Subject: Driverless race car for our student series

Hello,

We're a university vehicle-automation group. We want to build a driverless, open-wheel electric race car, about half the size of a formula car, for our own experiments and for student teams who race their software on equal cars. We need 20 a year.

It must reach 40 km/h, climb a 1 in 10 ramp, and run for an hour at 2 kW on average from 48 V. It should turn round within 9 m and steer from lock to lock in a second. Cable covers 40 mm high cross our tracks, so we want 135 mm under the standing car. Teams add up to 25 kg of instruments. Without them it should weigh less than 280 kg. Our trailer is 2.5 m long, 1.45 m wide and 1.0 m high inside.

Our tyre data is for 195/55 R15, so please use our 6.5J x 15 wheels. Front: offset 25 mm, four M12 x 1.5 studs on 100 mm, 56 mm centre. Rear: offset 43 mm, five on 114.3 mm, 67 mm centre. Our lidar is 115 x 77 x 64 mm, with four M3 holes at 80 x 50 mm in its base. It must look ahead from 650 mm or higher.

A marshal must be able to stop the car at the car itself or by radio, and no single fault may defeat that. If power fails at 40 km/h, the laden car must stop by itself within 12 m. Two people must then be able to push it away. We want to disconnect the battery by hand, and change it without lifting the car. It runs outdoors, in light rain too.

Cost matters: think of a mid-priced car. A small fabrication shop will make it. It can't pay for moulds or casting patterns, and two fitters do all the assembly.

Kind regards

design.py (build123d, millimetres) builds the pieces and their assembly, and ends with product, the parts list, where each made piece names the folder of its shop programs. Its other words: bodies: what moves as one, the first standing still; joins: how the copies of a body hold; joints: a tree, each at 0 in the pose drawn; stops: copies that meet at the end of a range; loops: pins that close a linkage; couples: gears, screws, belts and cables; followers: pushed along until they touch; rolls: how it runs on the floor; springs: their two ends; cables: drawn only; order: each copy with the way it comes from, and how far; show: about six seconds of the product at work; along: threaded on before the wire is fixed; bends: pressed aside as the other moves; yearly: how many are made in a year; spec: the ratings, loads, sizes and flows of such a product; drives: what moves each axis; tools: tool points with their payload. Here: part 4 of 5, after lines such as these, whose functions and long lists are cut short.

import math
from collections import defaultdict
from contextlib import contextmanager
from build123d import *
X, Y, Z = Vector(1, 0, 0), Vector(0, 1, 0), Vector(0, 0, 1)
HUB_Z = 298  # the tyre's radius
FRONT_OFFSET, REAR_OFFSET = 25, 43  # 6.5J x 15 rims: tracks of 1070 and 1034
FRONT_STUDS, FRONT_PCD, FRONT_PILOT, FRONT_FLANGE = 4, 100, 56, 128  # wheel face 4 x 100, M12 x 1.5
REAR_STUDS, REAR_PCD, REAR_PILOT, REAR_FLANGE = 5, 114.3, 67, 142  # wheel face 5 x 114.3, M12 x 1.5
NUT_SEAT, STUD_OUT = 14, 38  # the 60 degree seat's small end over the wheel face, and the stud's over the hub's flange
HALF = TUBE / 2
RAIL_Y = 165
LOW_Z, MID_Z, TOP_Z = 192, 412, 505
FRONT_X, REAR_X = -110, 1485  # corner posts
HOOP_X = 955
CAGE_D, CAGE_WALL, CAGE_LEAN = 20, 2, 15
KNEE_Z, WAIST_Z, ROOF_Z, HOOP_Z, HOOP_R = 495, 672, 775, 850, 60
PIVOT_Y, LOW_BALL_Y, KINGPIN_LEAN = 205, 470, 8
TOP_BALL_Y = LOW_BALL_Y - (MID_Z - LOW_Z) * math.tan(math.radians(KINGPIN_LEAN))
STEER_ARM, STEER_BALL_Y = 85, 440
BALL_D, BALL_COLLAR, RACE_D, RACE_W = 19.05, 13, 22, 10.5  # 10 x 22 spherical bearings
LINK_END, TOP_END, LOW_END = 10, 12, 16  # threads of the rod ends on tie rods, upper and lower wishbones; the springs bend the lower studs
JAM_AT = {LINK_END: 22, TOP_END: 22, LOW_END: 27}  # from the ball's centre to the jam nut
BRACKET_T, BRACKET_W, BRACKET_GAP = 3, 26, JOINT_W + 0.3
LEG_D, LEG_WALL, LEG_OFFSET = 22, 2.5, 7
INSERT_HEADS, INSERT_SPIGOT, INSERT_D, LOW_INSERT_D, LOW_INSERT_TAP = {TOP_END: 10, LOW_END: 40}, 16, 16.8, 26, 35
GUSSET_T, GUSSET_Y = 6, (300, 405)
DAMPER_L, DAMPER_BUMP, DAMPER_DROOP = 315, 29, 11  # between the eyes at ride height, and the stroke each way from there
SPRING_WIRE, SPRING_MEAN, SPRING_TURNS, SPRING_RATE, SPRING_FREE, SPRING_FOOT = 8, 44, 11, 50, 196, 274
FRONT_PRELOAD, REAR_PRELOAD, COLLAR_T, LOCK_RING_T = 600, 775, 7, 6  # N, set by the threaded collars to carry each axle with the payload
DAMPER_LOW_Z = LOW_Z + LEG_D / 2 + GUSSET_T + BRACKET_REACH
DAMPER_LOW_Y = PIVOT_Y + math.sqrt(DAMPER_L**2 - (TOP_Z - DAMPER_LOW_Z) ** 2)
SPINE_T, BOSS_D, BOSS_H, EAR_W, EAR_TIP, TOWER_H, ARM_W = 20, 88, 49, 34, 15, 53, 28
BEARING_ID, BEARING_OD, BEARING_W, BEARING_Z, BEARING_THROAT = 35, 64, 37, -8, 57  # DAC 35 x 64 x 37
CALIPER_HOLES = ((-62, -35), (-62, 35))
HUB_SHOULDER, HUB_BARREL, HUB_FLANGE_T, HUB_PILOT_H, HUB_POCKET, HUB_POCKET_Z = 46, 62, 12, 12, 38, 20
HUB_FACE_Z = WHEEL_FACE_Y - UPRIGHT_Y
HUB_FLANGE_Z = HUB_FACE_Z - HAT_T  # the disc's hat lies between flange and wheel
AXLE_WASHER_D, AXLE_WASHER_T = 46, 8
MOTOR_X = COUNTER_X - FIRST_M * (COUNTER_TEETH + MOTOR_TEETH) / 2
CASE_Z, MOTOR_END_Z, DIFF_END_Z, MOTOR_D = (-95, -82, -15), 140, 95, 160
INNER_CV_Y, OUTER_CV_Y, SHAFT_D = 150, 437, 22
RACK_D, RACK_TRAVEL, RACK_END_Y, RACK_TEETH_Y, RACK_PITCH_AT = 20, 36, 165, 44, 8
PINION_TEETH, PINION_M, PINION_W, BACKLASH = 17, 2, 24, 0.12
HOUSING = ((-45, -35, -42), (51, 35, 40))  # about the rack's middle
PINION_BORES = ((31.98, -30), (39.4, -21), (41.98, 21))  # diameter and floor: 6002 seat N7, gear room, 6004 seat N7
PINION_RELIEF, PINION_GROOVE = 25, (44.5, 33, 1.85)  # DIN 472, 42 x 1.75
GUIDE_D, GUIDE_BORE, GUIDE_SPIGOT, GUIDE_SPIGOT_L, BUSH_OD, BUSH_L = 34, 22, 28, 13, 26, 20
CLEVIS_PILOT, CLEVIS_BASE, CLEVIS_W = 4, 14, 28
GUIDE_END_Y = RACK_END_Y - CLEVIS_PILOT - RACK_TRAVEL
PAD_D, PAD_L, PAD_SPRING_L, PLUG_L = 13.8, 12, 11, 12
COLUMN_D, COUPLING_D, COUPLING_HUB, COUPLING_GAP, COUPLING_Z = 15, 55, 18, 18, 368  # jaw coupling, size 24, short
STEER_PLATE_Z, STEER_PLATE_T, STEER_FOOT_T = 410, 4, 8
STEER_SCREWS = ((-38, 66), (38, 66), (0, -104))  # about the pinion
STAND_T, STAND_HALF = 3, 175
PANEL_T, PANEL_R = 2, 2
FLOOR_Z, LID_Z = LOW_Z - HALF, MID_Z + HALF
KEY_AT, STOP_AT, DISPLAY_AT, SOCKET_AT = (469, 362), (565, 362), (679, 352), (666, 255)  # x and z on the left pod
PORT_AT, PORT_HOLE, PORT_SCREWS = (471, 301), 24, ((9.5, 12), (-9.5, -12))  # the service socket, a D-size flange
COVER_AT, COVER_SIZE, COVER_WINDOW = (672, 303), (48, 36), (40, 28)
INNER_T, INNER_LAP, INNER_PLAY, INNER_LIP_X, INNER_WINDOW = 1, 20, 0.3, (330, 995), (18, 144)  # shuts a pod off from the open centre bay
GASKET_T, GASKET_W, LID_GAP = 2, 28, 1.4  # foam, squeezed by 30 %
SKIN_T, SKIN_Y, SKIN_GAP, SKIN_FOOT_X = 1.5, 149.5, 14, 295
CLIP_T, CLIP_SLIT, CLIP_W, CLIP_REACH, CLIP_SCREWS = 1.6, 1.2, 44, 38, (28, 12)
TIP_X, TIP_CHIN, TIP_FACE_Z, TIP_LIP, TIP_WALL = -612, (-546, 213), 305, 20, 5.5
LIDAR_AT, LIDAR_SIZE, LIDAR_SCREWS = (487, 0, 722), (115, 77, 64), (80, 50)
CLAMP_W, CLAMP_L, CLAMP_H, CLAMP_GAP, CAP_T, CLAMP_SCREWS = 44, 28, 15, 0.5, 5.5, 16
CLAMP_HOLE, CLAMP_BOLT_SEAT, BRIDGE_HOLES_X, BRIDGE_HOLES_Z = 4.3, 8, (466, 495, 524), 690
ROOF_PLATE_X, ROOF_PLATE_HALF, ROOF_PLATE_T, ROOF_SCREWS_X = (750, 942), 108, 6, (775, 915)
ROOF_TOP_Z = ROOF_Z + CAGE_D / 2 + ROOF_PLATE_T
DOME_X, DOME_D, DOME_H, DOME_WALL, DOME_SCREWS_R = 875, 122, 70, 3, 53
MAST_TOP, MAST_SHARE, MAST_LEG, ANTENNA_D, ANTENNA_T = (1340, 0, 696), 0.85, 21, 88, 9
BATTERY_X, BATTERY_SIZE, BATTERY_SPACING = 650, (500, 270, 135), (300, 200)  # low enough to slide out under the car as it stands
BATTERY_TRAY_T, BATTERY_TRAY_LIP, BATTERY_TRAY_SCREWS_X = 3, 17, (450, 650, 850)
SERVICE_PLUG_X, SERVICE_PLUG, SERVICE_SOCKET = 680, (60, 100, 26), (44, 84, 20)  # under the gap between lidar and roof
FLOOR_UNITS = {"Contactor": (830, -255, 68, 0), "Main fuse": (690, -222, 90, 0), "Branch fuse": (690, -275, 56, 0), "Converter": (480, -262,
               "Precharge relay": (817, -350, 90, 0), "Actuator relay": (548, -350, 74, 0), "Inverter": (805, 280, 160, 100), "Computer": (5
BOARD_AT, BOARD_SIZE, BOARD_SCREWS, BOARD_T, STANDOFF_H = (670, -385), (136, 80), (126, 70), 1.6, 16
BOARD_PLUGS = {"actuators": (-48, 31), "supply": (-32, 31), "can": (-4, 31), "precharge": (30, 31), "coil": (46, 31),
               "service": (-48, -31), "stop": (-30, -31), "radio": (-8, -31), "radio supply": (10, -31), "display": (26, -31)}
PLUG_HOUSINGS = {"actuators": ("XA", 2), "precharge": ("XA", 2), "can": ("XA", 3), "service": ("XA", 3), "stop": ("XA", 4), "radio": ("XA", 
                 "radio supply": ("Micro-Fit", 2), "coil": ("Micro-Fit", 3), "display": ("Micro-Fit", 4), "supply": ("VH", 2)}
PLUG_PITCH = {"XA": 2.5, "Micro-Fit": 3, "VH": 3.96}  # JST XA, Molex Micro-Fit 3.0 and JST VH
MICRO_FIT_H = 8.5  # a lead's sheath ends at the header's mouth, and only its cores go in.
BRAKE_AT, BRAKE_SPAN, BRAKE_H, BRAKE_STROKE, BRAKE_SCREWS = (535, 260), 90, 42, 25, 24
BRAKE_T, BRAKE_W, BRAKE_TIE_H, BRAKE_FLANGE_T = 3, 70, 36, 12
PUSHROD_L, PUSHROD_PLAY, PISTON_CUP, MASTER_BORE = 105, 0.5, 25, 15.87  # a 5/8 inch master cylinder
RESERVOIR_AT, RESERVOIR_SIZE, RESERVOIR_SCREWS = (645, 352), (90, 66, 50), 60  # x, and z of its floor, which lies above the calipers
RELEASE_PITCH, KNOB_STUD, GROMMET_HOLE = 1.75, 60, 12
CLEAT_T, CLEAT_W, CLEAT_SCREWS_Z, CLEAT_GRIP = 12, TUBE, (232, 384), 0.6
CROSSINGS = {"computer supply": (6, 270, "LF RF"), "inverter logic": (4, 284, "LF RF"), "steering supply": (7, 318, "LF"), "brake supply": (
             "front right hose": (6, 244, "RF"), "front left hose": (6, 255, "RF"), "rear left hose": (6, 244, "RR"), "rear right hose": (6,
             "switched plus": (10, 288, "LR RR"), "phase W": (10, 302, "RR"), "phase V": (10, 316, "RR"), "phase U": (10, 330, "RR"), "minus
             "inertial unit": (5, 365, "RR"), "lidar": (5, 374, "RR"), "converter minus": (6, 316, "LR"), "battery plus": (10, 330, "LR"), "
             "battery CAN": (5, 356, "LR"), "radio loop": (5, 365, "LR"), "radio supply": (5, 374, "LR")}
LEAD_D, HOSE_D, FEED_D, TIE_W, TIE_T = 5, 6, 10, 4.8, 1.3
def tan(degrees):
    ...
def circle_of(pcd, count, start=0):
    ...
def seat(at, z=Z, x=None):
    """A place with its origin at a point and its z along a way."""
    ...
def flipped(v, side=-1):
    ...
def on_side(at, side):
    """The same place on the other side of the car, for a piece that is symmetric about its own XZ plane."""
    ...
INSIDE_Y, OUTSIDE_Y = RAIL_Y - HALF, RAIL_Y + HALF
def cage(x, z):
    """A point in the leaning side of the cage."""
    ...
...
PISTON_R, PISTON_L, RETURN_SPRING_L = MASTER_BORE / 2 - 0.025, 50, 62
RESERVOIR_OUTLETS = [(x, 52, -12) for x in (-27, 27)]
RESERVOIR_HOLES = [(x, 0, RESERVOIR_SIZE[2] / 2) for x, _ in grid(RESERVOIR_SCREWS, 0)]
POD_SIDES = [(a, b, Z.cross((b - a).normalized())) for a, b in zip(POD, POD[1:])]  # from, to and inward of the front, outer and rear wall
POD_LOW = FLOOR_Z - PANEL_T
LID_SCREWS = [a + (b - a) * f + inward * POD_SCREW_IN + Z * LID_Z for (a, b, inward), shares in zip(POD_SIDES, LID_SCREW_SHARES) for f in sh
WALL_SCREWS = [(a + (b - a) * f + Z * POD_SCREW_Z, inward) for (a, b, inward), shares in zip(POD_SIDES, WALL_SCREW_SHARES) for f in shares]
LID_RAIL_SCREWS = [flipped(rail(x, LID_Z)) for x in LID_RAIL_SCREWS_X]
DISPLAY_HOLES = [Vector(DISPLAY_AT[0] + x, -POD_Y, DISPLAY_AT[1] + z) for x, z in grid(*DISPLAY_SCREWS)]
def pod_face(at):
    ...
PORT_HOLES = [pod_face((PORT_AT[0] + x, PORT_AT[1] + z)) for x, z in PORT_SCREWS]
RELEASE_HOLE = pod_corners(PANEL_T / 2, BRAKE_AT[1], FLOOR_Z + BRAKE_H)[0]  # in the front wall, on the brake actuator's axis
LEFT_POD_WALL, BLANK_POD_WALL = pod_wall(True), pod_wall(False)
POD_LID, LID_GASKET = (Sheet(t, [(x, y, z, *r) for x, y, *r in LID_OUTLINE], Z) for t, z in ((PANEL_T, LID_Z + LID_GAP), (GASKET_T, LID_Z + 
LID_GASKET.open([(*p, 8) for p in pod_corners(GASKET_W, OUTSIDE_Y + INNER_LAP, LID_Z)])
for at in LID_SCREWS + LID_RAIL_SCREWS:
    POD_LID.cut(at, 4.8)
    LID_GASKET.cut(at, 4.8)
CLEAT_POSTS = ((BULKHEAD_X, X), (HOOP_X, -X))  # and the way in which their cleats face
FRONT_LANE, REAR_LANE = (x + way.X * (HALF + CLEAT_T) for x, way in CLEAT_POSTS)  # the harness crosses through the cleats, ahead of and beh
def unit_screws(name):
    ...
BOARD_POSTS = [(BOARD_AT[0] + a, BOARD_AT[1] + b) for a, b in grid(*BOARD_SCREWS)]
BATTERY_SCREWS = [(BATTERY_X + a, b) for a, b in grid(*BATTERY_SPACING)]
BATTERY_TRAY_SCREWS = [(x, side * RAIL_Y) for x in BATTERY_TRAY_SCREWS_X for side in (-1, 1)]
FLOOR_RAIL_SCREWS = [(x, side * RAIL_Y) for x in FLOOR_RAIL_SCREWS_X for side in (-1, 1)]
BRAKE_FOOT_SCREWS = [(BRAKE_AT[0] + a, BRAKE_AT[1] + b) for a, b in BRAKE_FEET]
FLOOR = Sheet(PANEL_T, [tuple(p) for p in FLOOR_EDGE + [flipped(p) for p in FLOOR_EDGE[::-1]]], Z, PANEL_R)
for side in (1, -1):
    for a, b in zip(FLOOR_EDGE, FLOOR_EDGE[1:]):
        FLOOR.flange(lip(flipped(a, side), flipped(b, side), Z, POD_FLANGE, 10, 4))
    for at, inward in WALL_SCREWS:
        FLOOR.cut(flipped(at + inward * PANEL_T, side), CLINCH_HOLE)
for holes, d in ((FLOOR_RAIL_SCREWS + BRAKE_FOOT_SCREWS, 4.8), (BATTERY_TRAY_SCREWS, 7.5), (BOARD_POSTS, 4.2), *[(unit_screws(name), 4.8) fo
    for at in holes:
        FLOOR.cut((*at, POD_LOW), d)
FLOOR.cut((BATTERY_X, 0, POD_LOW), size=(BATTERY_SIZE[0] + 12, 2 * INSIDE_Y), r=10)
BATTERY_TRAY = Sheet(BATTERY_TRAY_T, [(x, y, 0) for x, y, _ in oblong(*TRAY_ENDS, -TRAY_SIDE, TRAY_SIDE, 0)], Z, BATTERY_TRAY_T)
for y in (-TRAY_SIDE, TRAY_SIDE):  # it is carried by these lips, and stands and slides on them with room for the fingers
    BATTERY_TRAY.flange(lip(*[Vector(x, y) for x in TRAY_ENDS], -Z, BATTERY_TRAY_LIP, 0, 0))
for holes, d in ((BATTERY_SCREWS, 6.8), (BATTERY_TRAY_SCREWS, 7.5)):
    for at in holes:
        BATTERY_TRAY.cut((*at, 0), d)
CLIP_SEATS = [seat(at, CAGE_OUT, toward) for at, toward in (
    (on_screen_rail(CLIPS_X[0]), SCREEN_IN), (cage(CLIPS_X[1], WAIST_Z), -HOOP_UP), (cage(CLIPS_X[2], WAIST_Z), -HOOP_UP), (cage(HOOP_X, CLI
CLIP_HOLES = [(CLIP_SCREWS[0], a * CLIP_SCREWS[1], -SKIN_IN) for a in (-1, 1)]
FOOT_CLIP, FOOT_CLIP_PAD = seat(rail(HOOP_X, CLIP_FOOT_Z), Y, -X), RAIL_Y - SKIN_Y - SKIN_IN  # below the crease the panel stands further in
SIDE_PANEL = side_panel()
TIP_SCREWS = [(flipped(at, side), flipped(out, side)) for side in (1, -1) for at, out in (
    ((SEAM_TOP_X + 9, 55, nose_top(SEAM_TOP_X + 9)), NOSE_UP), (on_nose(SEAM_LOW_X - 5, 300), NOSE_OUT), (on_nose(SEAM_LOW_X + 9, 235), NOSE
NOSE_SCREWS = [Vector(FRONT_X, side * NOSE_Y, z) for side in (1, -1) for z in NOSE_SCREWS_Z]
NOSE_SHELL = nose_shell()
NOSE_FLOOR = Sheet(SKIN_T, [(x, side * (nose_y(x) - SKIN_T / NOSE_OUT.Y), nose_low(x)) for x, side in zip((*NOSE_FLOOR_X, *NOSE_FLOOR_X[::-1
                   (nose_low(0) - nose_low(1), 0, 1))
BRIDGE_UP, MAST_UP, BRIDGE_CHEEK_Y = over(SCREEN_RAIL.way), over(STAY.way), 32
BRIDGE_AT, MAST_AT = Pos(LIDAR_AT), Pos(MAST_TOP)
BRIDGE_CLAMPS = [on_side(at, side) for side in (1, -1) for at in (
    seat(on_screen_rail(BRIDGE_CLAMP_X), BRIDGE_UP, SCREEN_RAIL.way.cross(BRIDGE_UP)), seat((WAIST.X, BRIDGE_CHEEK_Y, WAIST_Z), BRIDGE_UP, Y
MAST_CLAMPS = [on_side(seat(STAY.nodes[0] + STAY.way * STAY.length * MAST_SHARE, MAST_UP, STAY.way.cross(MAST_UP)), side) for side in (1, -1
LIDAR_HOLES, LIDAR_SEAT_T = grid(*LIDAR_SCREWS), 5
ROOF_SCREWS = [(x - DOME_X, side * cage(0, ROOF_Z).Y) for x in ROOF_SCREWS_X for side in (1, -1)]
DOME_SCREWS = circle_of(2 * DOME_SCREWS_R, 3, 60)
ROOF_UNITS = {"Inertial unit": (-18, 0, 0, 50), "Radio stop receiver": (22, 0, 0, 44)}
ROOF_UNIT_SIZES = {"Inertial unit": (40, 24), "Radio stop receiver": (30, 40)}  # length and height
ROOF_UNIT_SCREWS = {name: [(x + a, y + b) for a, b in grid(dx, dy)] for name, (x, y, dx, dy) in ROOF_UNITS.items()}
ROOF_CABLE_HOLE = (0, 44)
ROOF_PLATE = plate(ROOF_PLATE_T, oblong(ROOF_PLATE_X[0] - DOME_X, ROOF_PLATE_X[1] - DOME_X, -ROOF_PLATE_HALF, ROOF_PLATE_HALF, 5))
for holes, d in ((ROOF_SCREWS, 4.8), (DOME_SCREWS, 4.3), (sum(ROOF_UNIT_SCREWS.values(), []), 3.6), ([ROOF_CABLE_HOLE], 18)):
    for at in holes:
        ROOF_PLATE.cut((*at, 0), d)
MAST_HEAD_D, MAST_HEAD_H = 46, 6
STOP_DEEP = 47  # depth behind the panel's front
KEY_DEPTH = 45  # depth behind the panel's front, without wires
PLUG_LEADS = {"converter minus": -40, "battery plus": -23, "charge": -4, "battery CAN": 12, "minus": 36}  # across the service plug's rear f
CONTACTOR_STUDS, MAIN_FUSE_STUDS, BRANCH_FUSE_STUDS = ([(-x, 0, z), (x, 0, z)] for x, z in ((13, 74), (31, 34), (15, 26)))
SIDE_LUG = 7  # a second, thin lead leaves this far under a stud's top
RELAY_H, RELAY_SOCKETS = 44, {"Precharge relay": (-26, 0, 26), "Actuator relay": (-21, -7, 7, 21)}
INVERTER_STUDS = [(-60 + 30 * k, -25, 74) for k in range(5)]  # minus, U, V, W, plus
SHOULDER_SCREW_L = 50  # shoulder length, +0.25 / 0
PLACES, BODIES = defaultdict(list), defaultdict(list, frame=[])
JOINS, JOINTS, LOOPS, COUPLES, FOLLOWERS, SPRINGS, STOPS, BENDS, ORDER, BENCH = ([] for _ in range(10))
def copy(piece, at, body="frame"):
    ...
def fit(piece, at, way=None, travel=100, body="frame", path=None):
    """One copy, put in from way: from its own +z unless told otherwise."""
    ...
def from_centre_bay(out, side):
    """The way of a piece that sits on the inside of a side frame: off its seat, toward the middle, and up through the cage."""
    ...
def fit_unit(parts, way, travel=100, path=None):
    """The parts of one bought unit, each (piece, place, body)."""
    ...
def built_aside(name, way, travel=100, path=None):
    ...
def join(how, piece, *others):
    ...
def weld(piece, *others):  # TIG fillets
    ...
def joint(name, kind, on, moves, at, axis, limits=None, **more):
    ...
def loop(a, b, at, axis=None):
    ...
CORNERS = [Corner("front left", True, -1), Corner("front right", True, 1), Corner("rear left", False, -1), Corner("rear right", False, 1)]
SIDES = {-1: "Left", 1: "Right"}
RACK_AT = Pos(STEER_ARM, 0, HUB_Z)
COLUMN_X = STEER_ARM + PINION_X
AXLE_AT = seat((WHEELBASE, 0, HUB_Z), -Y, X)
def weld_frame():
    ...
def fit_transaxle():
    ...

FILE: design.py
def fit_steering():
    column = Pos(COLUMN_X, 0, HUB_Z)
    pad_face = lambda x: seat((STEER_ARM - RACK_FIT / 2 - x, 0, HUB_Z), -X, Y)
    with built_aside("steering rack", None, path=[-X * 25, -Y * 450]):  # past the wishbones' brackets
        housing = fit("Rack housing", RACK_AT)
        low, _ = fit_unit([("Lower pinion bearing outer ring", at := column * Pos(0, 0, PINION_BORES[0][1])), ("Lower pinion bearing inner ring", at, "pinion")], Z)
        for side in SIDES:
            guide = join("press", fit("Rack guide", seat(RACK_AT.position + Y * side * HOUSING[1][1], Y * side)), housing)
            bush = seat(RACK_AT.position + Y * side * (GUIDE_END_Y - BUSH_DEPTH), Y * side)
            join("press", guide, fit("Rack bush", bush), fit("Rack wiper", bush * Pos(0, 0, BUSH_L + 0.5)))
            fit("Rack mount", seat(RACK_AT.position + Y * side * MOUNT_Y, Y * side, -X * side))
        fit("Rack", seat(RACK_AT.position, Y, X), Y, 320, "rack")
        pinion = fit("Pinion", column * Rot(0, 0, 180), Z, 100, "pinion")
        high, inner = fit_unit([("Upper pinion bearing outer ring", at := column * Pos(0, 0, PINION_BORES[2][1])), ("Upper pinion bearing inner ring", at, "pinion")], Z)
        join("press", housing, low, high)
        join("press", pinion, "Lower pinion bearing inner ring-1", inner)
        fit("Pinion circlip", column * Pos(0, 0, PINION_GROOVE[1]))
        fit("Column key", column * Rot(0, 0, 180) * key_seat(PINION_KEY_Z), body="pinion")
        hubs = [seat((COLUMN_X, 0, COUPLING_Z + way * COUPLING_SEAT), Z * -way, X * way) for way in (-1, 1)]
        low_hub, high_hub, _ = fit_unit([*[("Coupling hub", at, "pinion") for at in hubs], ("Coupling spider", Pos(COLUMN_X, 0, COUPLING_Z), "pinion")], Z)
        fit("Coupling screw, thread lock", hubs[0] * seat(COUPLING_SCREW, Y), body="pinion")
        fit("Rack pad", pad_face(0))
        fit("Pad spring", pad_face(PAD_L))
        fit("Pad plug, thread lock", pad_face(PAD_L + PAD_SPRING_L + PLUG_L))
        for side, end in zip(SIDES, (RACK_TRAVEL, -RACK_TRAVEL)):
            back = RACK_AT.position + Y * side * (RACK_END_Y - CLEVIS_PILOT)
            clevis = fit("Rack clevis", seat(back, Y * side, X), body="rack")
            fit("M10 screw, thread lock", seat(back + Y * side * CLEVIS_BASE, Y * side), body="rack")
            STOPS.append({"joint": "rack", "at": end, "between": [clevis, f"Rack guide-{clevis[-1]}"]})
    for x, y in STAND_SCREWS:
        fit("M8 screw, thread lock", seat((STEER_ARM + x, y, STAND_Z - STAND_T), -Z), travel=120)
    motor = Pos(COLUMN_X, 0, STEER_PLATE_Z + STEER_PLATE_T)
    with built_aside("steering motor", Z, 200):
        *_, output = fit_unit([("Steering gearmotor", motor), ("Steering sensor cover", motor), ("Steering output shaft", motor, "pinion")], Z, 200)
        fit("Column key", motor * key_seat(MOTOR_KEY_Z), body="pinion")
    for at in STEER_SCREWS:
        under = motor * seat((*at, -STEER_PLATE_T), -Z)
        fit("Steering motor bolt", motor * Pos(*at, STEER_FOOT_T), travel=150)
        fit("Washer", under, travel=20)
        fit("M6 lock nut", under * Pos(0, 0, 1.6), travel=20)
    fit("Coupling screw, thread lock", hubs[1] * seat(COUPLING_SCREW, Y), travel=250, body="pinion")  # last, when the motor has found its height
    join("clamp", low_hub, pinion)
    join("clamp", high_hub, output)
    per_degree = math.pi * PINION_M * PINION_TEETH / 360
    joint("steering", "hinge", "frame", "pinion", column.position, Z, [-int(RACK_TRAVEL / per_degree), int(RACK_TRAVEL / per_degree)])
    joint("rack", "slide", "frame", "rack", RACK_AT.position, Y, [-RACK_TRAVEL, RACK_TRAVEL])
    COUPLES.append({"follows": "rack", "drive": "steering", "ratio": -per_degree, "between": ["Rack-1", pinion]})


def rod_end(kind, end, at, way, body, ball_body):
    """A rod end with its ball at a point and its stud along way, locked by a jam nut."""
    fit(f"{kind} jam nut", seat(at + way * JAM_AT[end], way), -way, 40, body)
    fit_unit([(f"{kind} rod end", seat(at, Z, way), body), (f"{kind} rod end ball", Pos(at), ball_body)], -way, 60)


def pivot_bolt(at, head, body, long=False, nut_path=None):
    grip = CLEVIS_HALF if long else BRACKET_GAP / 2 + BRACKET_T
    fit("Clevis bolt" if long else "Pivot bolt", seat(at + head * (grip - SHOULDER_SCREW_L * long), head), head, 80, body)
    fit("Flange nut" if long else "Lock nut", seat(at - head * grip, -head), -head, 30, body, nut_path)


def fit_wishbone(c, lower):
    z, ball_y, pivots, body = (LOW_Z, LOW_BALL_Y, c.low_pivots, c.body("lower wishbone")) if lower else (MID_Z, TOP_BALL_Y, c.top_pivots, c.body("upper wishbone"))
    ball, up, end = c.point(0, ball_y, z), Z if lower else -Z, LOW_END if lower else TOP_END
    with built_aside(body, c.out, 150):
        cup, legs, ends = fit("Bearing cup", seat(ball, -up), body=body), [], []
        for x in pivots:
            tube = leg(x, ball_y)
            way, start = c.way(tube.way), c.point(tube.nodes[0].X, tube.nodes[0].Y, z)
            legs.append(weld(fit(LEG_NAMES[abs(x), ball_y], seat(start, way, c.way(tube.plane.x_dir)), -way, body=body), cup))
            weld(fit("Lower leg insert" if lower else "Leg insert", seat(start - way * INSERT_HEADS[end], way), -way, body=body), legs[-1])
            ends.append((c.point(x, PIVOT_Y, z), way))
        if lower:
            plate_z, sheet = LOW_Z + LEG_D / 2, FRONT_GUSSET if c.front else REAR_GUSSET
            turned_over = c.aft * c.side < 0
            at = seat(c.point(0, 0, plate_z + GUSSET_T * turned_over), -Z if turned_over else Z, c.inward_x)
            web = weld(fit("Front gusset" if c.front else "Rear gusset", at * sheet.at, Z, body=body), *legs)
            weld(fit("Pivot bracket", seat(c.point(c.damper_x, DAMPER_LOW_Y, plate_z + GUSSET_T), Z, X) * BRACKET.at, body=body), web)
        race, _ = fit_unit([("Ball joint race", Pos(ball), body), ("Ball joint ball", Pos(ball), c.body("upright"))], -up, 50)
        join("glue", race, cup)  # retaining compound
        fit("Ball joint ring", seat(ball - up * RACE_W / 2, -up), travel=30, body=body)
        for at, way in ends:
            rod_end("Lower wishbone" if lower else "Wishbone", end, at, way, body, "frame")
    for at, _ in ends:
        pivot_bolt(at, Z, "frame")
    return ball


def fit_half_shaft(c):
    inner, outer, b = c.point(0, INNER_CV_Y, HUB_Z), c.point(0, OUTER_CV_Y, HUB_Z), c.body
    u, v = Plane(c.hub).x_dir, Plane(c.hub).y_dir
    inboard, outboard = seat(inner, -c.out, u), seat(outer, c.out, u)
    fit_unit([("Inner CV bell", inboard, b("side gear")), ("CV cage", inboard, b("inner cage")), ("Inner CV race", inboard, b("inner race")), ("CV boot", inboard, b("half shaft")),
              ("Half shaft", seat(outer, -c.out, u), b("half shaft")), ("CV boot", outboard, b("half shaft")), ("CV cage", outboard, b("outer cage")), ("Outer CV bell", outboard, b("wheel"))], c.out, 200)
    joint(b("inner cage"), "hinge", b("side gear"), b("inner cage"), inner, u, [-12, 12])
    joint(b("inner race"), "hinge", b("inner cage"), b("inner race"), inner, v, [-12, 12])
    joint(b("plunge"), "slide", b("inner race"), b("half shaft"), inner, c.out, [-PLUNGE, PLUNGE])
    joint(b("outer cage"), "hinge", b("half shaft"), b("outer cage"), outer, v, [-12, 12])
    for way in (u, -u):
        loop(b("outer cage"), b("wheel"), outer + way * (CV_CAGE + 2))


def fit_corner(c):
    b = c.body
    upright, wheel, link, anchor = b("upright"), b("wheel"), b("tie rod" if c.front else "toe link"), "rack" if c.front else "frame"
    low_ball = fit_wishbone(c, True)
    inner, outer = c.point(STEER_ARM, PIVOT_Y, HUB_Z), c.point(STEER_ARM, STEER_BALL_Y, HUB_Z)
    with built_aside(link, c.out, 150):
        fit("Tie rod", seat(inner + c.out * (JAM_AT[LINK_END] + LINK_END / 2), c.out), body=link)
        rod_end("Left-hand", LINK_END, inner, c.out, link, anchor)
        rod_end("Right-hand", LINK_END, outer, -c.out, link, upright)
    pivot_bolt(inner, -Z, anchor, long=c.front)
    if not c.front:
        fit_half_shaft(c)
    top_ball = fit_wishbone(c, False)
    eye, foot = c.point(c.damper_x, PIVOT_Y, TOP_Z), c.point(c.damper_x, DAMPER_LOW_Y, DAMPER_LOW_Z)
    strut = seat(eye, foot - eye, X)
    sleeves = [("Damper sleeve", seat(eye, X), "frame"), ("Damper sleeve", seat(foot, X), b("lower wishbone"))]
    top = spring_top(FRONT_PRELOAD if c.front else REAR_PRELOAD)
    collars = [(name, strut * Pos(0, 0, z), b("damper body")) for name, z in (("Damper collar", top), ("Damper lock ring", top - COLLAR_T))]
    cylinder, piston, rubber, spring, *_ = fit_unit([("Damper body", strut, b("damper body")), ("Damper rod", strut, b("damper rod")), ("Bump rubber", strut, b("damper rod")),
                                                     ("Damper spring" if c.front else "Rear damper spring", strut, b("damper body")), *collars, *sleeves], c.out, 300)
    pivot_bolt(eye, -c.inward_x, "frame")
    pivot_bolt(foot, -c.inward_x, b("lower wishbone"))
    studs = circle_of(*((FRONT_PCD, FRONT_STUDS) if c.front else (REAR_PCD, REAR_STUDS)))
    with built_aside(upright, c.out, 150):
        carrier = fit("Upright A" if c.aft * c.side < 0 else "Upright B", c.upright, body=upright)
        outer_ring, inner_ring = fit_unit([("Wheel bearing outer ring", c.upright, upright), ("Wheel bearing inner ring", c.upright, wheel)], c.out)
        join("press", outer_ring, carrier)
        fit("Wheel bearing circlip", c.upright * Pos(0, 0, BEARING_Z), body=upright)
        with built_aside(b("hub"), c.out):
            join("press", fit("Front hub" if c.front else "Rear hub", c.hub, body=wheel), inner_ring)
            for at in studs:
                fit("Wheel stud, thread lock", c.hub * Pos(*at, HUB_FLANGE_Z), body=wheel)
        fit("Front brake disc" if c.front else "Rear brake disc", c.hub, body=wheel)
        fit("Front caliper" if c.front else "Rear caliper", c.upright, -c.inward_x, body=upright)
        for at in CALIPER_HOLES:
            fit("M10 screw, thread lock", c.upright * seat((*at, -SPINE_T), -Z), body=upright)
        if c.front:
            washer = c.hub * seat((0, 0, BEARING_Z - BEARING_W), -Z)
            fit("Axle washer", washer, body=wheel)
            fit("Axle bolt, thread lock", washer * Pos(0, 0, AXLE_WASHER_T), travel=140, body=wheel)
    fit("Axle lock nut", c.hub * Pos(0, 0, HUB_POCKET_Z), body=wheel)
    pivot_bolt(low_ball, -Z, upright, True, [Z * 17, -c.out * 30, -c.inward_x * 200])
    pivot_bolt(top_ball, Z, upright, True, [-Z * 17, -c.inward_x * 200])
    pivot_bolt(outer, Z, upright, True)
    tilt = {"tilt": [-12.5, 12.5], "lean": [-12.5, 12.5]}
    droop, bump = (math.trunc(10 * swing(stroke)) / 10 for stroke in (-DAMPER_DROOP, DAMPER_BUMP))
    joint(b("suspension"), "hinge", "frame", b("lower wishbone"), c.point(0, PIVOT_Y, LOW_Z), X * c.side, [droop, bump])
    joint(b("upper wishbone"), "hinge", "frame", b("upper wishbone"), c.point(0, PIVOT_Y, MID_Z), X * c.side, [-4.7, 11.9])
    STOPS.extend({"joint": b("suspension"), "at": at, "between": [piston, cylinder]} for at in (droop, bump))
    BENDS.append([rubber, cylinder])
    joint(b("kingpin"), "ball", b("lower wishbone"), upright, low_ball, top_ball - low_ball, {**tilt, "turn": [-28, 28] if c.front else [-2, 2]})
    joint(link, "ball", anchor, link, inner, c.out, {**tilt, "turn": [-3, 3]})
    joint(b("damper eye"), "hinge", "frame", b("damper body"), eye, X, [-3, 3])
    joint(b("damper"), "slide", b("damper body"), b("damper rod"), eye, foot - eye, [-DAMPER_BUMP, DAMPER_DROOP])
    joint(wheel, "hinge", upright, wheel, c.upright.position, -Y)
    loop(b("upper wishbone"), upright, top_ball)
    loop(link, upright, outer)
    loop(b("damper rod"), b("lower wishbone"), foot, X)
    SPRINGS.append({"copy": spring, "from": [b("damper body"), tuple((strut * Pos(0, 0, top)).position)], "to": [b("damper rod"), tuple((strut * Pos(0, 0, SPRING_FOOT)).position)]})


def fit_wheel(c):
    face, wheel, end = c.hub * Pos(0, 0, HUB_FACE_Z), c.body("wheel"), "Front" if c.front else "Rear"
    parts = [(f"{end} wheel", face, wheel), (f"{end} tyre", face * Pos(0, 0, -(FRONT_OFFSET if c.front else REAR_OFFSET)), wheel)]
    fit_unit(parts + [("Centre cap", face, wheel)] * c.front, c.out, 250)
    for at in circle_of(*((FRONT_PCD, FRONT_STUDS) if c.front else (REAR_PCD, REAR_STUDS))):
        fit("Wheel nut", face * Pos(*at, NUT_SEAT), body=wheel)


def clinch(sheet, at, out):
    """A self-clinching nut on the face of a sheet that looks toward out."""
    join("press", fit("Clinch nut", seat(at, out), travel=15), sheet)


def from_below(at, piece="Floor screw, thread lock"):
    fit(piece, seat((*at, POD_LOW), -Z), travel=60)


def fit_floor():
    with built_aside("floor", -Z, 150):
        floor = fit("Floor", FLOOR.at)
        for side in (1, -1):
            for at, inward in WALL_SCREWS:
                clinch(floor, flipped(at + inward * 2 * PANEL_T, side), flipped(inward, side))
        for at in BOARD_POSTS:
            join("press", fit("Standoff", Pos(*at, POD_LOW), -Z, 30), floor)
    for at in FLOOR_RAIL_SCREWS:
        from_below(at, "Rail screw, thread lock")
    for name, (x, y, *_) in FLOOR_UNITS.items():
        covered = name in ("Contactor", "Main fuse", "Branch fuse", "Inverter")
        fit_unit([(piece, Pos(x, y, FLOOR_Z)) for piece in [name] + [f"{name} cover"] * covered], Z, 300)
        for at in unit_screws(name):
            from_below(at)
    fit("Controller board", Pos(*BOARD_AT, POD_LOW + STANDOFF_H))
    for at in BOARD_POSTS:
        fit("M3 screw", Pos(*at, POD_LOW + STANDOFF_H + BOARD_T), travel=40)


SERVICE_PLUG_AT = Vector(SERVICE_PLUG_X, 0, POD_LOW + BATTERY_SIZE[2])


def fit_battery():
    under = POD_LOW - BATTERY_TRAY_T
    with built_aside("battery", -Z, 200):
        fit("Battery tray", Pos(0, 0, under) * BATTERY_TRAY.at)
        fit("Battery", Pos(BATTERY_X, 0, POD_LOW))
        for at in BATTERY_SCREWS:
            fit("M6 screw, thread lock", seat((*at, under), -Z), travel=20)
    for at in BATTERY_TRAY_SCREWS:
        fit("Tray screw, thread lock", seat((*at, under), -Z), travel=30)
    plug = fit("Service plug", Pos(SERVICE_PLUG_AT), body="service plug")
    joint("service plug", "slide", "frame", "service plug", SERVICE_PLUG_AT, Z, [0, SERVICE_SOCKET[2] - 4], comes_out=True)
    STOPS.append({"joint": "service plug", "at": 0, "between": [plug, "Battery-1"]})


def tie_seat(at, along, toward, side):
    return on_side(seat(at, along, toward), side)


WAIST_TIE = tie_seat(cage(740, WAIST_Z), X, -CAGE_OUT, 1)
HOOP_TIES = {side: [tie_seat(cage(HOOP_X, z), HOOP_UP, -CAGE_OUT, side) for z in (725, 635)] for side in SIDES}
STAY_TIES = [tie_seat(STAY.nodes[0] + STAY.way * STAY.length * share, STAY.way, -Y, 1) for share in (0.68, 0.3)]
HOSE_TIES = {c.name: [seat(c.point(x, RAIL_Y, LOW_Z), X, -c.out if c.front else Z) for x in ((240, 0) if c.front else (-110,))] for c in CORNERS}
POST_TIE_Z, HOSE_NECK, HOSE_ELBOW = 270, 14, Vector(-18, -31, -35)  # a front hose loops from its post, ahead of the spring, to an angled fitting on the caliper
POST_TIES = {c.name: seat(c.point(FRONT_X, RAIL_Y, POST_TIE_Z), Z, c.out) for c in CORNERS if c.front}


def tie(piece, at, tube):
    ORDER.append({"put": [join("tie", copy(piece, at), tube)], "in_place": "tied"})


def fit_harness(tubes):
    for side in SIDES:
        for end, (x, way) in zip(("front", "rear"), CLEAT_POSTS):
            parting = Vector(x, side * RAIL_Y, 0) + way * (HALF + CLEAT_T)
            for half in (-way, way):
                fit(f"{SIDES[side]} {end} cleat", seat(parting, half, Z), path=from_centre_bay(way * 20, side))
            for z in CLEAT_SCREWS_Z:
                fit("Cleat screw, thread lock", seat(parting + way * CLEAT_T + Z * z, way), path=from_centre_bay(way * 40, side))
        for at, twin in zip(HOOP_TIES[side], (side < 0, True)):
            tie("Twin lead tie" if twin else "Lead tie", at, tubes[side]["hoop"])
    tie("Lead tie", WAIST_TIE, tubes[1]["waist"])
    for at in STAY_TIES:
        tie("Lead tie", at, tubes[1]["stay"])
    for c in CORNERS:
        for at in HOSE_TIES[c.name]:
            tie("Hose tie", at, tubes[c.side]["lower"])
        if c.front:
            tie("Hose tie", POST_TIES[c.name], tubes[c.side]["post"])


BRAKE_FACES = [seat((BRAKE_AT[0] + way * BRAKE_SPAN / 2, BRAKE_AT[1], FLOOR_Z + BRAKE_H), X * way, Z) for way in (-1, 1)]
RESERVOIR = Pos(RESERVOIR_AT[0], OUTSIDE_Y + INNER_T, RESERVOIR_AT[1])


def fit_brake_unit():
    actuator, master = BRAKE_FACES
    with built_aside("brake unit", Z, 300):
        bracket = fit("Brake bracket", Pos(*BRAKE_AT, FLOOR_Z) * BRAKE_BRACKET.at)
        for side in SIDES:
            corner = Vector(*BRAKE_AT, FLOOR_Z + BRAKE_H) + Vector(side * (BRAKE_SPAN / 2 - BRAKE_T), side * (BRAKE_W / 2 - BRAKE_T), -BRAKE_TIE_H / 2)
            weld(fit("Brake tie", seat(corner, Y * side, -X * side) * BRAKE_TIE.at), bracket)
        for at in BRAKE_FOOT_SCREWS:
            clinch(bracket, Vector(*at, FLOOR_Z + BRAKE_BRACKET.t), Z)
        fit_unit([("Brake actuator", actuator), ("Brake actuator rod", actuator, "brake rod"), ("Release screw", actuator, "release screw")], -X)
        for y in (-BRAKE_SCREWS, BRAKE_SCREWS):  # the key reaches them through the other leg's holes
            fit("M6 screw, thread lock", actuator * seat((0, y, -BRAKE_T), -Z), path=[X * 20, Z * 80])
        fit("Pushrod jam nut", actuator * seat((0, 0, -ROD_OUT), -Z), body="brake rod")
        pushrod = fit("Pushrod", master * Pos(0, 0, PISTON_CUP - PUSHROD_PLAY), travel=130, body="brake rod")
        _, piston, spring = fit_unit([("Master cylinder", master), ("Master piston", master, "master piston"), ("Return spring", master)], X, 150)
        for y in (-BRAKE_SCREWS, BRAKE_SCREWS):
            fit("Master cylinder bolt", master * Pos(0, y, BRAKE_FLANGE_T), travel=150)
            fit("M6 lock nut", master * seat((0, y, -BRAKE_T), -Z), path=[-X * 15, Z * 80])
    for at in BRAKE_FOOT_SCREWS:
        from_below(at)
    fit("Brake reservoir", RESERVOIR, Y)
    for at in RESERVOIR_HOLES:
        fit("Floor screw, thread lock", RESERVOIR * seat(Vector(at) - Y * INNER_T, -Y), path=from_centre_bay(-Y * 20, 1))
    joint("brake", "slide", "frame", "brake rod", actuator.position, X, [0, BRAKE_STROKE])
    joint("master piston", "slide", "frame", "master piston", master.position, X, [0, BRAKE_STROKE])
    joint("brake release", "screw", "frame", "release screw", actuator.position, X, [0, int(360 * BRAKE_STROKE / RELEASE_PITCH)], pitch=-RELEASE_PITCH)
    FOLLOWERS.append({"joint": "master piston", "between": [piston, pushrod], "toward": -1})
    SPRINGS.append({"copy": spring, "from": ["master piston", tuple(master.position + X * PISTON_L)], "to": ["frame", tuple(master.position + X * (PISTON_L + RETURN_SPRING_L))]})


def fit_pod(side):
    control = lambda at: seat(pod_face(at), -Y, X)
    with built_aside(f"{SIDES[side].lower()} pod wall", Y * side, 400):
        wall = fit(f"{SIDES[side]} pod wall", on_side(LEFT_POD_WALL.at, -side))
        for at in LID_SCREWS:
            clinch(wall, flipped(at - Z * PANEL_T, -side), -Z)
        if side < 0:
            for name, at, moving, body in (("Stop button", STOP_AT, "head", "stop button"), ("Panel key switch", KEY_AT, "lock", "key")):
                fit_unit([(f"{name} body", control(at)), (f"{name} {moving}", control(at), body)], -Y, 40)
                fit_unit([(f"{name} nut", control(at)), (f"{name} contacts", control(at))], Y, 40)
            fit("Charging socket", control(SOCKET_AT), -Y, 60)
            fit("Charging socket nut", control(SOCKET_AT), Y, 60)
            fit_unit([("Display", control(DISPLAY_AT)), ("Display screen", control(DISPLAY_AT))], Y, 40)
            fit("Service socket", control(PORT_AT), Y, 40)
            for at in DISPLAY_HOLES + PORT_HOLES:
                fit("M3 screw", seat(at, -Y), travel=20)
            fit("Blanking cover", control(COVER_AT), -Y, 20)
            joint("stop button", "slide", "frame", "stop button", pod_face(STOP_AT), Y, [0, 5], holds_by=["Stop button head-1", "Stop button body-1"])
            joint("key", "hinge", "frame", "key", pod_face(KEY_AT), -Y, [-90, 0], holds_by=["Panel key switch lock-1", "Panel key switch body-1"])
        else:
            out = flipped(-POD_SIDES[0][2])
            fit("Grommet", seat(flipped(RELEASE_HOLE) + out * PANEL_T / 2, out), travel=20)
    for at, inward in WALL_SCREWS:
        fit("Floor screw, thread lock", seat(flipped(at, -side), flipped(-inward, -side)), travel=20)
    if side > 0:
        knob = BRAKE_FACES[0] * Pos(0, 0, RELEASE_END - RELEASE_TAP + KNOB_STUD)
        fit_unit([("Release knob", knob, "release screw"), ("Release knob stud, thread lock", knob, "release screw")], -X, 70)
    laid = lambda sheet: sheet.at if side < 0 else on_side(sheet.at, -1) * Pos(0, 0, sheet.t) * Rot(180, 0, 0)
    with built_aside(f"{SIDES[side].lower()} pod lid", None, path=[Z * 2, Y * side * 400]):
        join("glue", fit("Pod lid", laid(POD_LID)), fit("Lid gasket", laid(LID_GASKET), -Z))
    for piece, places in (("Lid screw, thread lock", LID_SCREWS), ("Rail screw, thread lock", LID_RAIL_SCREWS)):
        for at in places:
            fit(piece, Pos(flipped(at + Z * (LID_GAP + PANEL_T), -side)), travel=20)


def fit_side_panel(side, tubes):
    fit(f"{SIDES[side]} side panel", on_side(SIDE_PANEL.at, side), Y * side, 200)
    for at, tube, pad in (*zip(CLIP_SEATS, ("screen", "waist", "waist", "hoop"), [0] * 4), (FOOT_CLIP, "hoop", FOOT_CLIP_PAD)):
        at = on_side(at, side)
        if pad:
            fit("Clip pad", at, travel=40)
        join("clamp", fit("Panel clip", at), tubes[tube])
        for x, y, z in CLIP_HOLES:
            fit("Foot clip screw" if pad else "Clip screw", at * Pos(x, y, z + 2 * CLIP_T + CLIP_SLIT), travel=40)
            fit("Clip nut", at * seat((x, y, z - pad - SKIN_T), -Z), travel=15)


def fit_nose():
    with built_aside("nose", -X, 150):
        shell = fit("Nose shell", NOSE_SHELL.at)
        weld(fit("Nose floor", NOSE_FLOOR.at, X, 350), shell)
        fit("Nose tip", Pos(TIP_X), -Z, 250)
        for at, out in TIP_SCREWS:
            fit("Tip screw", seat(at, out), travel=20)
    for at in NOSE_SCREWS:
        fit("Nose screw, thread lock", seat(at, Y * math.copysign(1, at.Y)), travel=30)


def fit_clamps(clamps, bolted=False):
    for at in clamps:
        fit("Clamp cap", at, -Plane(at).z_dir, 30)
        for x in (-CLAMP_SCREWS, CLAMP_SCREWS):
            under = at * seat((x, 0, -CLAMP_GAP - CAP_T), -Z)
            if bolted:
                fit("Clamp bolt", at * Pos(x, 0, CLAMP_BOLT_SEAT))
            fit("Clip nut" if bolted else "Clamp screw", under, travel=15 if bolted else 25)

def fit_sensors():
    with built_aside("lidar", BRIDGE_UP, 150):
        fit("Lidar bridge", BRIDGE_AT)
        fit_unit([("Lidar", BRIDGE_AT), ("Lidar window", BRIDGE_AT)], Z)
        for at in LIDAR_HOLES:
            fit("Sensor screw", BRIDGE_AT * seat((*at, -LIDAR_SEAT_T), -Z), travel=90)
    fit_clamps(BRIDGE_CLAMPS[::2], bolted=True)  # from above, since the waist rails lie under them
    fit_clamps(BRIDGE_CLAMPS[1::2])
    roof = Pos(DOME_X, 0, ROOF_TOP_Z)
    with built_aside("roof", Z, 150):
        fit("Roof plate", roof * Pos(0, 0, -ROOF_PLATE_T) * ROOF_PLATE.at)
        for name, (x, y, *_) in ROOF_UNITS.items():
            fit(name, roof * Pos(x, y))
            for at in ROOF_UNIT_SCREWS[name]:
                fit("Sensor screw", roof * seat((*at, -ROOF_PLATE_T), -Z), travel=20)
        fit("Roof housing", roof)
        for at in DOME_SCREWS:
            fit("Clamp screw", roof * seat((*at, -ROOF_PLATE_T), -Z), travel=25)
    for at in ROOF_SCREWS:
        fit("Roof screw", roof * Pos(*at))
        fit("Clip nut", roof * seat((*at, -ROOF_PLATE_T - CAGE_D), -Z), travel=15)
    with built_aside("mast", MAST_UP, 150):
        fit("Antenna mast", MAST_AT)
        fit("Antenna", MAST_AT)
        fit("Antenna screw, nylon patch", MAST_AT * seat((0, 0, -MAST_HEAD_H), -Z), travel=60)
    fit_clamps(MAST_CLAMPS)


TUBES = weld_frame()
fit_transaxle()
fit_steering()
for corner in CORNERS:
    fit_corner(corner)
fit_floor()
fit_brake_unit()
fit_harness(TUBES)
fit_battery()
for side in SIDES:
    fit_side_panel(side, TUBES[side])
    fit_pod(side)
fit_nose()
fit_sensors()
for corner in CORNERS:
    fit_wheel(corner)


# ---------------------------------------------------------------- cables and brake hoses

# 48 V, battery, 150 A: service plug, main fuse, contactor, inverter; from the inverter three phases of 275 A peak and the encoder's lead to the motor.
#   The precharge relay and its resistor bridge the open contactor. A branch with its own 30 A fuse feeds the converter, which the key switches on.
#   The charging socket has its own protected contacts in the service plug.
# 24 V, converter, 30 A: through the actuator relay to the steering servo motor (20 A peak) and the brake actuator (8 A), each with its own driver and encoder.
# 12 V, converter, 15 A: the computer (5 A), which feeds the lidar and the inertial unit; the inverter's logic (1 A); the controller board (1.5 A),
#   which feeds the three coils, the display and, by a lead of its own, the radio receiver.
# Stop loop, two channels: one contact of the stop button and one of the radio's relay break the coils' plus, and a second of each their return. The board senses
#   all four, and will not start if the channels differ or the brake's rod is wound back. It closes the two relays first, and the contactor once the inverter
#   reports its link charged. When the loop opens, inverter, steering and brake actuator lose their power, and the actuator's spring stops the car at 0.7 g.
# CAN: service socket, board, battery, steering, brake actuator, inverter, computer. The master cylinder's pressure sensor goes to the brake actuator's driver.
CABLES = []
RED, RUBBER = "red rubber", "black rubber"


def cable(d, finish, *corners):
    """Straight runs between corners, bent at 3.5 diameters or more. A corner is a point on the frame, or (body, point)."""
    corners = [c if isinstance(tuple(c)[0], str) else ("frame", c) for c in corners]
    bodies, points = [body for body, _ in corners], [Vector(p) for _, p in corners]
    ways = [(b - a).normalized() for a, b in zip(points, points[1:])]
    through = [(bodies[0], points[0], ways[0])]
    for body, p, before, after in zip(bodies[1:], points[1:], ways, ways[1:]):
        setback = max(3.5 * d * tan(before.get_angle(after) / 2), d)
        if (p - before * setback - through[-1][1]).dot(before) > 1:
            through.append((body, p - before * setback, before))
        through.append((body, p + after * setback, after))
    if (points[-1] - through[-1][1]).dot(ways[-1]) < 1:
        through.pop()
    through.append((bodies[-1], points[-1], ways[-1]))
    CABLES.append({"d": d, "finish": finish, "through": [[body, tuple(p), tuple(way)] for body, p, way in through]})


def on_unit(name, x, y, z):
    return Vector(FLOOR_UNITS[name][0] + x, FLOOR_UNITS[name][1] + y, FLOOR_Z + z)


def at_height(p, z):
    return Vector(p.X, p.Y, z)


def at_x(p, x):
    return Vector(x, p.Y, p.Z)


def at_y(p, y):
    return Vector(p.X, y, p.Z)


def plug_pins(name):
    """Where each way of a plug lies on the board, from pin 1."""
    (x, y), (series, ways) = BOARD_PLUGS[name], PLUG_HOUSINGS[name]
    return [(x + PLUG_PITCH[series] * (k - (ways - 1) / 2), y) for k in range(ways)]


def on_board(x, y):
    return Vector(BOARD_AT[0] + x, BOARD_AT[1] + y, POD_LOW + STANDOFF_H + BOARD_T)


def plug(name):
    return on_board(*BOARD_PLUGS[name])


def pack_lead(name):
    """From the service plug's rear face, toward the lane behind the battery."""
    start = SERVICE_PLUG_AT + Vector(SERVICE_PLUG[0] / 2, PLUG_LEADS[name], SERVICE_PLUG[2] / 2)
    return ("service plug", start), ("service plug", start + X * 30)


def relay_sockets(name):
    return [on_unit(name, x, 0, RELAY_H) for x in RELAY_SOCKETS[name]]


def lane(name, *ys):
    """Corners on the line through a lead's cleats."""
    _, z, places = CROSSINGS[name]
    return [Vector(FRONT_LANE if places[1] == "F" else REAR_LANE, y, z) for y in ys]


def height(name):
    return CROSSINGS[name][1]


def lead(name, *corners, finish=RUBBER):
    cable(CROSSINGS[name][0], finish, *corners)


POD_LANE = 215  # leads turn just inside the pods
STEER_MOTOR_END = Vector(COLUMN_X + STEER_MOTOR_X[1], WORM_AXIS[0], STEER_PLATE_Z + STEER_PLATE_T + WORM_AXIS[1])
BRAKE_MOTOR_TOP = (BRAKE_FACES[0] * Pos(77, 0, 60)).position
INVERTER_PLUG = dict(zip(("logic", "CAN in", "CAN out", "encoder"), [on_unit("Inverter", x, 28, 76) for x in (-64, -53, -42, -31)]))


def wire_power():
    fuse, branch, contactor = ([on_unit(name, *at) for at in studs] for name, studs in (("Main fuse", MAIN_FUSE_STUDS), ("Branch fuse", BRANCH_FUSE_STUDS), ("Contactor", CONTACTOR_STUDS)))
    minus, *phases, plus = [on_unit("Inverter", *at) for at in INVERTER_STUDS]
    z = height("switched plus")
    lead("battery plus", *pack_lead("battery plus"), *lane("battery plus", -95, fuse[0].Y), at_height(fuse[0], height("battery plus")), fuse[0], finish=RED)
    cable(10, RED, fuse[1], at_height(fuse[1], z), at_height(contactor[0], z), contactor[0])
    lead("switched plus", contactor[1], at_height(contactor[1], z), *lane("switched plus", -POD_LANE, POD_LANE), at_height(plus, z), plus, finish=RED)
    lead("minus", *pack_lead("minus"), *lane("minus", 110, POD_LANE), at_height(minus, height("minus")), minus)
    for k, (name, stud, terminal) in enumerate(zip(("phase U", "phase V", "phase W"), phases, MOTOR_TERMINALS[::-1])):
        y, terminal = 45 - 25 * k, (AXLE_AT * Pos(terminal)).position
        lead(name, stud, at_height(stud, height(name)), *lane(name, POD_LANE, y), (REAR_LANE, y, 460), at_height(terminal, 460), terminal)
    for stud, socket in zip(contactor, relay_sockets("Precharge relay")[1:]):
        lug = stud + Vector(0, -7, -SIDE_LUG)
        cable(3, RED, lug, at_y(lug, socket.Y), socket)
    inlet, lug = [on_unit("Converter", 112, y, 20) for y in (0, 22)], fuse[1] + Vector(0, -8, -SIDE_LUG)
    cable(6, RED, lug, at_y(lug, -325), at_height(at_y(lug, -325), 255), at_height(branch[1], 255), branch[1])
    cable(6, RED, branch[0], at_height(branch[0], 255), at_height(at_x(inlet[0], 625), 255), at_x(inlet[0], 625), inlet[0])
    z = height("converter minus")
    lead("converter minus", *pack_lead("converter minus"), *lane("converter minus", -105, -203), (620, -203, z), (620, inlet[1].Y, 250), at_x(inlet[1], 620), inlet[1])
    socket = pod_face(SOCKET_AT) + Y * 32
    lead("charge", socket, at_y(socket, -434), (790, -434, socket.Z), (885, -325, height("charge")), *lane("charge", -255, -85), *pack_lead("charge")[::-1])


def wire_supplies():
    key, board, actuators, logic, computer = [on_unit("Converter", -112, y, 20) for y in (-32, -16, 0, 16, 32)]
    inlet, steering, brake, _ = relay_sockets("Actuator relay")
    cable(7, RUBBER, actuators, at_x(actuators, 340), at_height(at_x(actuators, 340), 255), at_height(inlet, 255), inlet)
    end = STEER_MOTOR_END - Z * 12
    lead("steering supply", steering, at_height(steering, height("steering supply")), *lane("steering supply", -225, -115), (262, end.Y, 345), at_x(end, 262), end)
    end, z = BRAKE_MOTOR_TOP - X * 20, height("brake supply")
    lead("brake supply", brake, at_height(brake, z), *lane("brake supply", -225, end.Y), at_height(end, z), end)
    end, z = on_unit("Computer", 122, -45, 25), height("computer supply")
    lead("computer supply", computer, at_x(computer, FRONT_LANE), *lane("computer supply", computer.Y, 300), (400, end.Y, z), (715, end.Y, z), at_x(end, 715), end)
    end, z = INVERTER_PLUG["logic"], height("inverter logic")
    lead("inverter logic", logic, at_x(logic, FRONT_LANE), *lane("inverter logic", logic.Y, end.Y), at_height(end, z), end)
    cable(5, RUBBER, board, at_x(board, 348), at_height(at_x(board, 348), 278), at_height(plug("supply"), 278), plug("supply"))
    for k, z in enumerate((15, -15)):
        screw = pod_face(KEY_AT) + Vector(0, KEY_DEPTH - 2, z)
        cable(2.5, RUBBER, key + Z * (8 * k - 4), at_x(key, 351 + 5 * k) + Z * (8 * k - 4), (351 + 5 * k, key.Y, 315 - 15 * k), at_y(screw, -420), screw)


def wire_signals():
    for k, (x, z) in enumerate(((-5, -14), (-5, 14), (5, 14), (5, -14))):  # a block for each channel
        screw, pin = pod_face(STOP_AT) + Vector(x, STOP_DEEP - 1, z), on_board(*plug_pins("stop")[k])
        cable(2, RUBBER, pin, at_height(pin, 255 + 10 * k), at_y(screw, -440 + 6 * k), screw)
    for k in range(2):
        coil, pin = on_unit("Contactor", 8 * k - 4, -26.7, 25), on_board(*plug_pins("coil")[2 * k])
        cable(2, RUBBER, pin, at_height(pin, 232 - 8 * k), at_y(coil, -300 - 10 * k), coil)
    for name, socket in (("precharge", relay_sockets("Precharge relay")[0]), ("actuators", relay_sockets("Actuator relay")[-1])):
        cable(4, RUBBER, plug(name), at_height(plug(name), 250), at_height(socket, 250), socket)
    display, port = pod_face(DISPLAY_AT) + Y * (PANEL_T + 18), pod_face(PORT_AT) + Y * 26
    cable(4, RUBBER, plug("display") + Z * MICRO_FIT_H, at_height(plug("display"), 300), at_y(display, -450), display)
    # CAN
    cable(4, RUBBER, plug("service"), at_height(plug("service"), 235), at_y(port, -440), port)
    lead("battery CAN", plug("can"), at_height(plug("can"), height("battery CAN")), *lane("battery CAN", -235, -75), *pack_lead("battery CAN")[::-1])
    start, end, brake, z = SERVICE_PLUG_AT + Vector(-SERVICE_PLUG[0] / 2, 0, SERVICE_PLUG[2] / 2), STEER_MOTOR_END + Z * 12, BRAKE_MOTOR_TOP, height("brake CAN")
    cable(5, RUBBER, ("service plug", start), ("service plug", start - X * 30), (400, end.Y - 10, 370), (275, end.Y - 10, 370), at_x(end, 275) - Y * 10, end - Y * 10)
    lead("brake CAN", end + Y * 10, at_x(end, 275) + Y * 10, (275, end.Y + 10, z), *lane("brake CAN", 110, brake.Y), at_height(brake, z), brake)
    cable(5, RUBBER, brake + X * 14, at_height(brake, 325) + X * 14, (600, 300, 325), at_height(INVERTER_PLUG["CAN in"], 305), INVERTER_PLUG["CAN in"])
    end = on_unit("Computer", 122, -15, 25)
    cable(5, RUBBER, INVERTER_PLUG["CAN out"], at_height(INVERTER_PLUG["CAN out"], 290), (730, end.Y, 290), at_x(end, 730), end)
    sensor, end = (BRAKE_FACES[1] * Pos(MASTER_SENSOR)).position, (BRAKE_FACES[0] * Pos(53, 24, 50)).position
    cable(4, RUBBER, sensor, at_height(sensor, 298), (sensor.X, 328, 298), (560, 328, end.Z), at_y(end, 328), end)
    encoder, end = (AXLE_AT * Pos(MOTOR_X - 30, 0, MOTOR_END_Z + 3.5)).position, INVERTER_PLUG["encoder"]
    lead("encoder", encoder, at_x(encoder, 1000), *lane("encoder", -110, 275), (890, end.Y, 280), at_height(end, 280), end)


def through_tie(at, way, reach=(CAGE_D + LEAD_D) / 2, beside=0):
    """Two corners, one on each side of a tie; way is 1 along its z."""
    return [(at * Pos(reach, beside, way * z)).position for z in (-14, 14)]


def wire_sensors():
    def down_hoop(side, name, dx):
        """Past the hoop's clips and the middle rail, and through the rear cleat into a pod."""
        inward = height("lidar") - height(name)
        return [(HOOP_X + dx, side * (115 - inward), 605), (HOOP_X + dx, side * (130 - inward), 440), *lane(name, side * (125 - inward), side * (POD_LANE - inward))]

    upper_tie, twin_tie = HOOP_TIES[1]
    socket, end = Vector(LIDAR_AT) + Vector(LIDAR_SIZE[0] / 2 + 12, 0, 20), on_unit("Computer", 122, 15, 25)
    lead("lidar", socket, at_x(socket, 585), (660, 70, 675), *through_tie(WAIST_TIE, 1), (850, 92, WAIST_Z), (935, 92, WAIST_Z), *through_tie(twin_tie, -1, beside=-LEAD_D / 2),
         *down_hoop(1, "lidar", -LEAD_D), (745, end.Y, height("lidar")), at_x(end, 745), end)
    roof = Vector(DOME_X, 0, ROOF_TOP_Z)
    hole = [roof + Vector(ROOF_CABLE_HOLE) + Vector(at) for at in circle_of(10, 4, 180)]
    inertial, radio = [roof + Vector(ROOF_UNITS[name][0], 0, size[1]) for name, size in ROOF_UNIT_SIZES.items()]
    end, z = on_unit("Computer", 122, 45, 25), height("inertial unit")
    lead("inertial unit", inertial + Y * 10, at_height(inertial + Y * 10, 854), at_height(hole[3], 854), at_height(hole[3], 758), (940, 80, 758), *through_tie(upper_tie, -1),
         *through_tie(twin_tie, -1, beside=LEAD_D / 2), *down_hoop(1, "inertial unit", LEAD_D), (890, 290, z), (760, end.Y, z), at_x(end, 760), end)
    for name, end, way, k in (("radio supply", plug("radio supply") + Z * MICRO_FIT_H, -1, 1), ("radio loop", plug("radio"), 1, 2)):
        start, ties = radio + Vector(6 * way, -12, 0), [p for at in HOOP_TIES[-1] for p in through_tie(at, -1, beside=-way * LEAD_D / 2)]
        lead(name, start, at_height(start, 851), at_height(hole[k], 851), at_height(hole[k], 758), (940 + 4 * way, -75, 758), *ties, *down_hoop(-1, name, way * LEAD_D), at_height(end, height(name)), end)
    foot, antenna = MAST_CLAMPS[0].position, Vector(MAST_TOP) + Vector(0, 32, 0)
    cable(LEAD_D, RUBBER, antenna, antenna - Z * 25, foot + Vector(26, -42, 0), foot + Vector(-14, -42, 0), *through_tie(STAY_TIES[0], -1), *through_tie(STAY_TIES[1], -1), (985, 60, 730),
          at_height(hole[0], 730), at_height(hole[0], 838), at_height(inertial - X * 12, 838), inertial - X * 12)


def plumb_brakes():
    rail_y, reach, near, far = INSIDE_Y - HOSE_D / 2, HALF + HOSE_D / 2, 206, 194
    for c, port, y in zip(CORNERS, MASTER_PORTS, (near, far, far, near)):
        port, caliper, upright, name = (BRAKE_FACES[1] * Pos(port)).position, (c.upright * Pos(CALIPER_PORT)).position, c.body("upright"), c.body("hose")
        ties, (cleat, turn) = [p for at in HOSE_TIES[c.name] for p in through_tie(at, -c.aft, reach)], lane(name, near, 118 if c.side > 0 else -100)
        rise = [at_x(cleat, port.X - 70 * c.aft)] if y == near else [(cleat.X + 130 * c.aft, y, port.Z), cleat + X * 55 * c.aft]
        if c.front:
            post, neck = through_tie(POST_TIES[c.name], 1, reach), caliper - c.out * HOSE_NECK
            run = [(285, c.side * 135, 219), *ties, c.point(-50, rail_y, 235), at_x(at_height(post[0], 235), -72), at_height(post[0], 235), *post,
                   c.point(-120, 208, 330), c.point(-162, 285, 330), (upright, neck + c.way(HOSE_ELBOW)), (upright, neck)]
        else:
            run = [(1010, c.side * 143, 213), c.point(-10, rail_y, 212), *ties, c.point(-150, RAIL_Y, 245), c.point(-160, 215, 265), c.point(-165, 320, 285), (upright, caliper - c.out * 95)]
        lead(name, port, at_y(port, y), *rise, cleat, turn, *run, (upright, caliper))
    for inlet, outlet in zip(MASTER_INLETS, RESERVOIR_OUTLETS):
        inlet, outlet = (BRAKE_FACES[1] * Pos(inlet)).position, (RESERVOIR * Pos(outlet)).position
        cable(FEED_D, RUBBER, outlet, outlet - Z * 22, inlet + Z * 22, inlet)


wire_power()
wire_supplies()
wire_signals()
wire_sensors()
plumb_brakes()


if __name__ == "__main__":
    def copies(name, piece):
        return [at * piece for at in PLACES[name]]

    tyre = make_tyre()
    assembly = Compound(children=[
        *copies("Lower rail", make_lower_rail()),  # Lower rail
        *copies("Middle rail", make_middle_rail()),  # Middle rail
        *copies("Top rail", make_top_rail()),  # Top rail
        *copies("Diagonal", make_diagonal()),  # Diagonal
        *copies("Front diagonal", make_front_diagonal()),  # Front diagonal
        *copies("Left front post", make_left_front_post()),  # Left front post
        *copies("Right front post", make_right_front_post()),  # Right front post
        *copies("Rear post", make_rear_post()),  # Rear post
        *copies("Side post", make_side_post()),  # Side post
        *copies("Toe post", make_toe_post()),  # Toe post
        *copies("Cross member", make_cross_member()),  # Cross member
        *copies("Instrument member", make_instrument_member()),  # Instrument member
        *copies("Hoop", make_hoop()),  # Hoop
        *copies("Left screen rail", make_left_screen_rail()),  # Left screen rail
        *copies("Right screen rail", make_right_screen_rail()),  # Right screen rail
        *copies("Left roof rail", make_left_roof_rail()),  # Left roof rail
        *copies("Right roof rail", make_right_roof_rail()),  # Right roof rail
        *copies("Waist rail", make_waist_rail()),  # Waist rail
        *copies("Left stay", make_left_stay()),  # Left stay
        *copies("Right stay", make_right_stay()),  # Right stay
        *copies("Stay brace", make_stay_brace()),  # Stay brace
        *copies("Roof bar", make_roof_bar()),  # Roof bar
        *copies("Lidar bar", make_lidar_bar()),  # Lidar bar
        *copies("Pivot bracket", make_pivot_bracket()),  # Pivot bracket
        *copies("Drive plate", make_drive_plate()),  # Drive plate
        *copies("Steering plate", make_steering_plate()),  # Steering plate
        *copies("Rack stand", make_rack_stand()),  # Rack stand
        *copies("Brake bracket", make_brake_bracket()),  # Brake bracket
        *copies("Brake tie", make_brake_tie()),  # Brake tie
        *copies("Short lower leg", make_short_lower_leg()),  # Short lower leg
        *copies("Middle lower leg", make_middle_lower_leg()),  # Middle lower leg
        *copies("Long lower leg", make_long_lower_leg()),  # Long lower leg
        *copies("Short upper leg", make_short_upper_leg()),  # Short upper leg
        *copies("Middle upper leg", make_middle_upper_leg()),  # Middle upper leg
        *copies("Long upper leg", make_long_upper_leg()),  # Long upper leg
        *copies("Front gusset", make_front_gusset()),  # Front gusset
        *copies("Rear gusset", make_rear_gusset()),  # Rear gusset
        *copies("Leg insert", make_leg_insert()),  # Leg insert
        *copies("Lower leg insert", make_lower_leg_insert()),  # Lower leg insert
        *copies("Bearing cup", make_bearing_cup()),  # Bearing cup
        *copies("Tie rod", make_tie_rod()),  # Tie rod
        *copies("Axle washer", make_axle_washer()),  # Axle washer
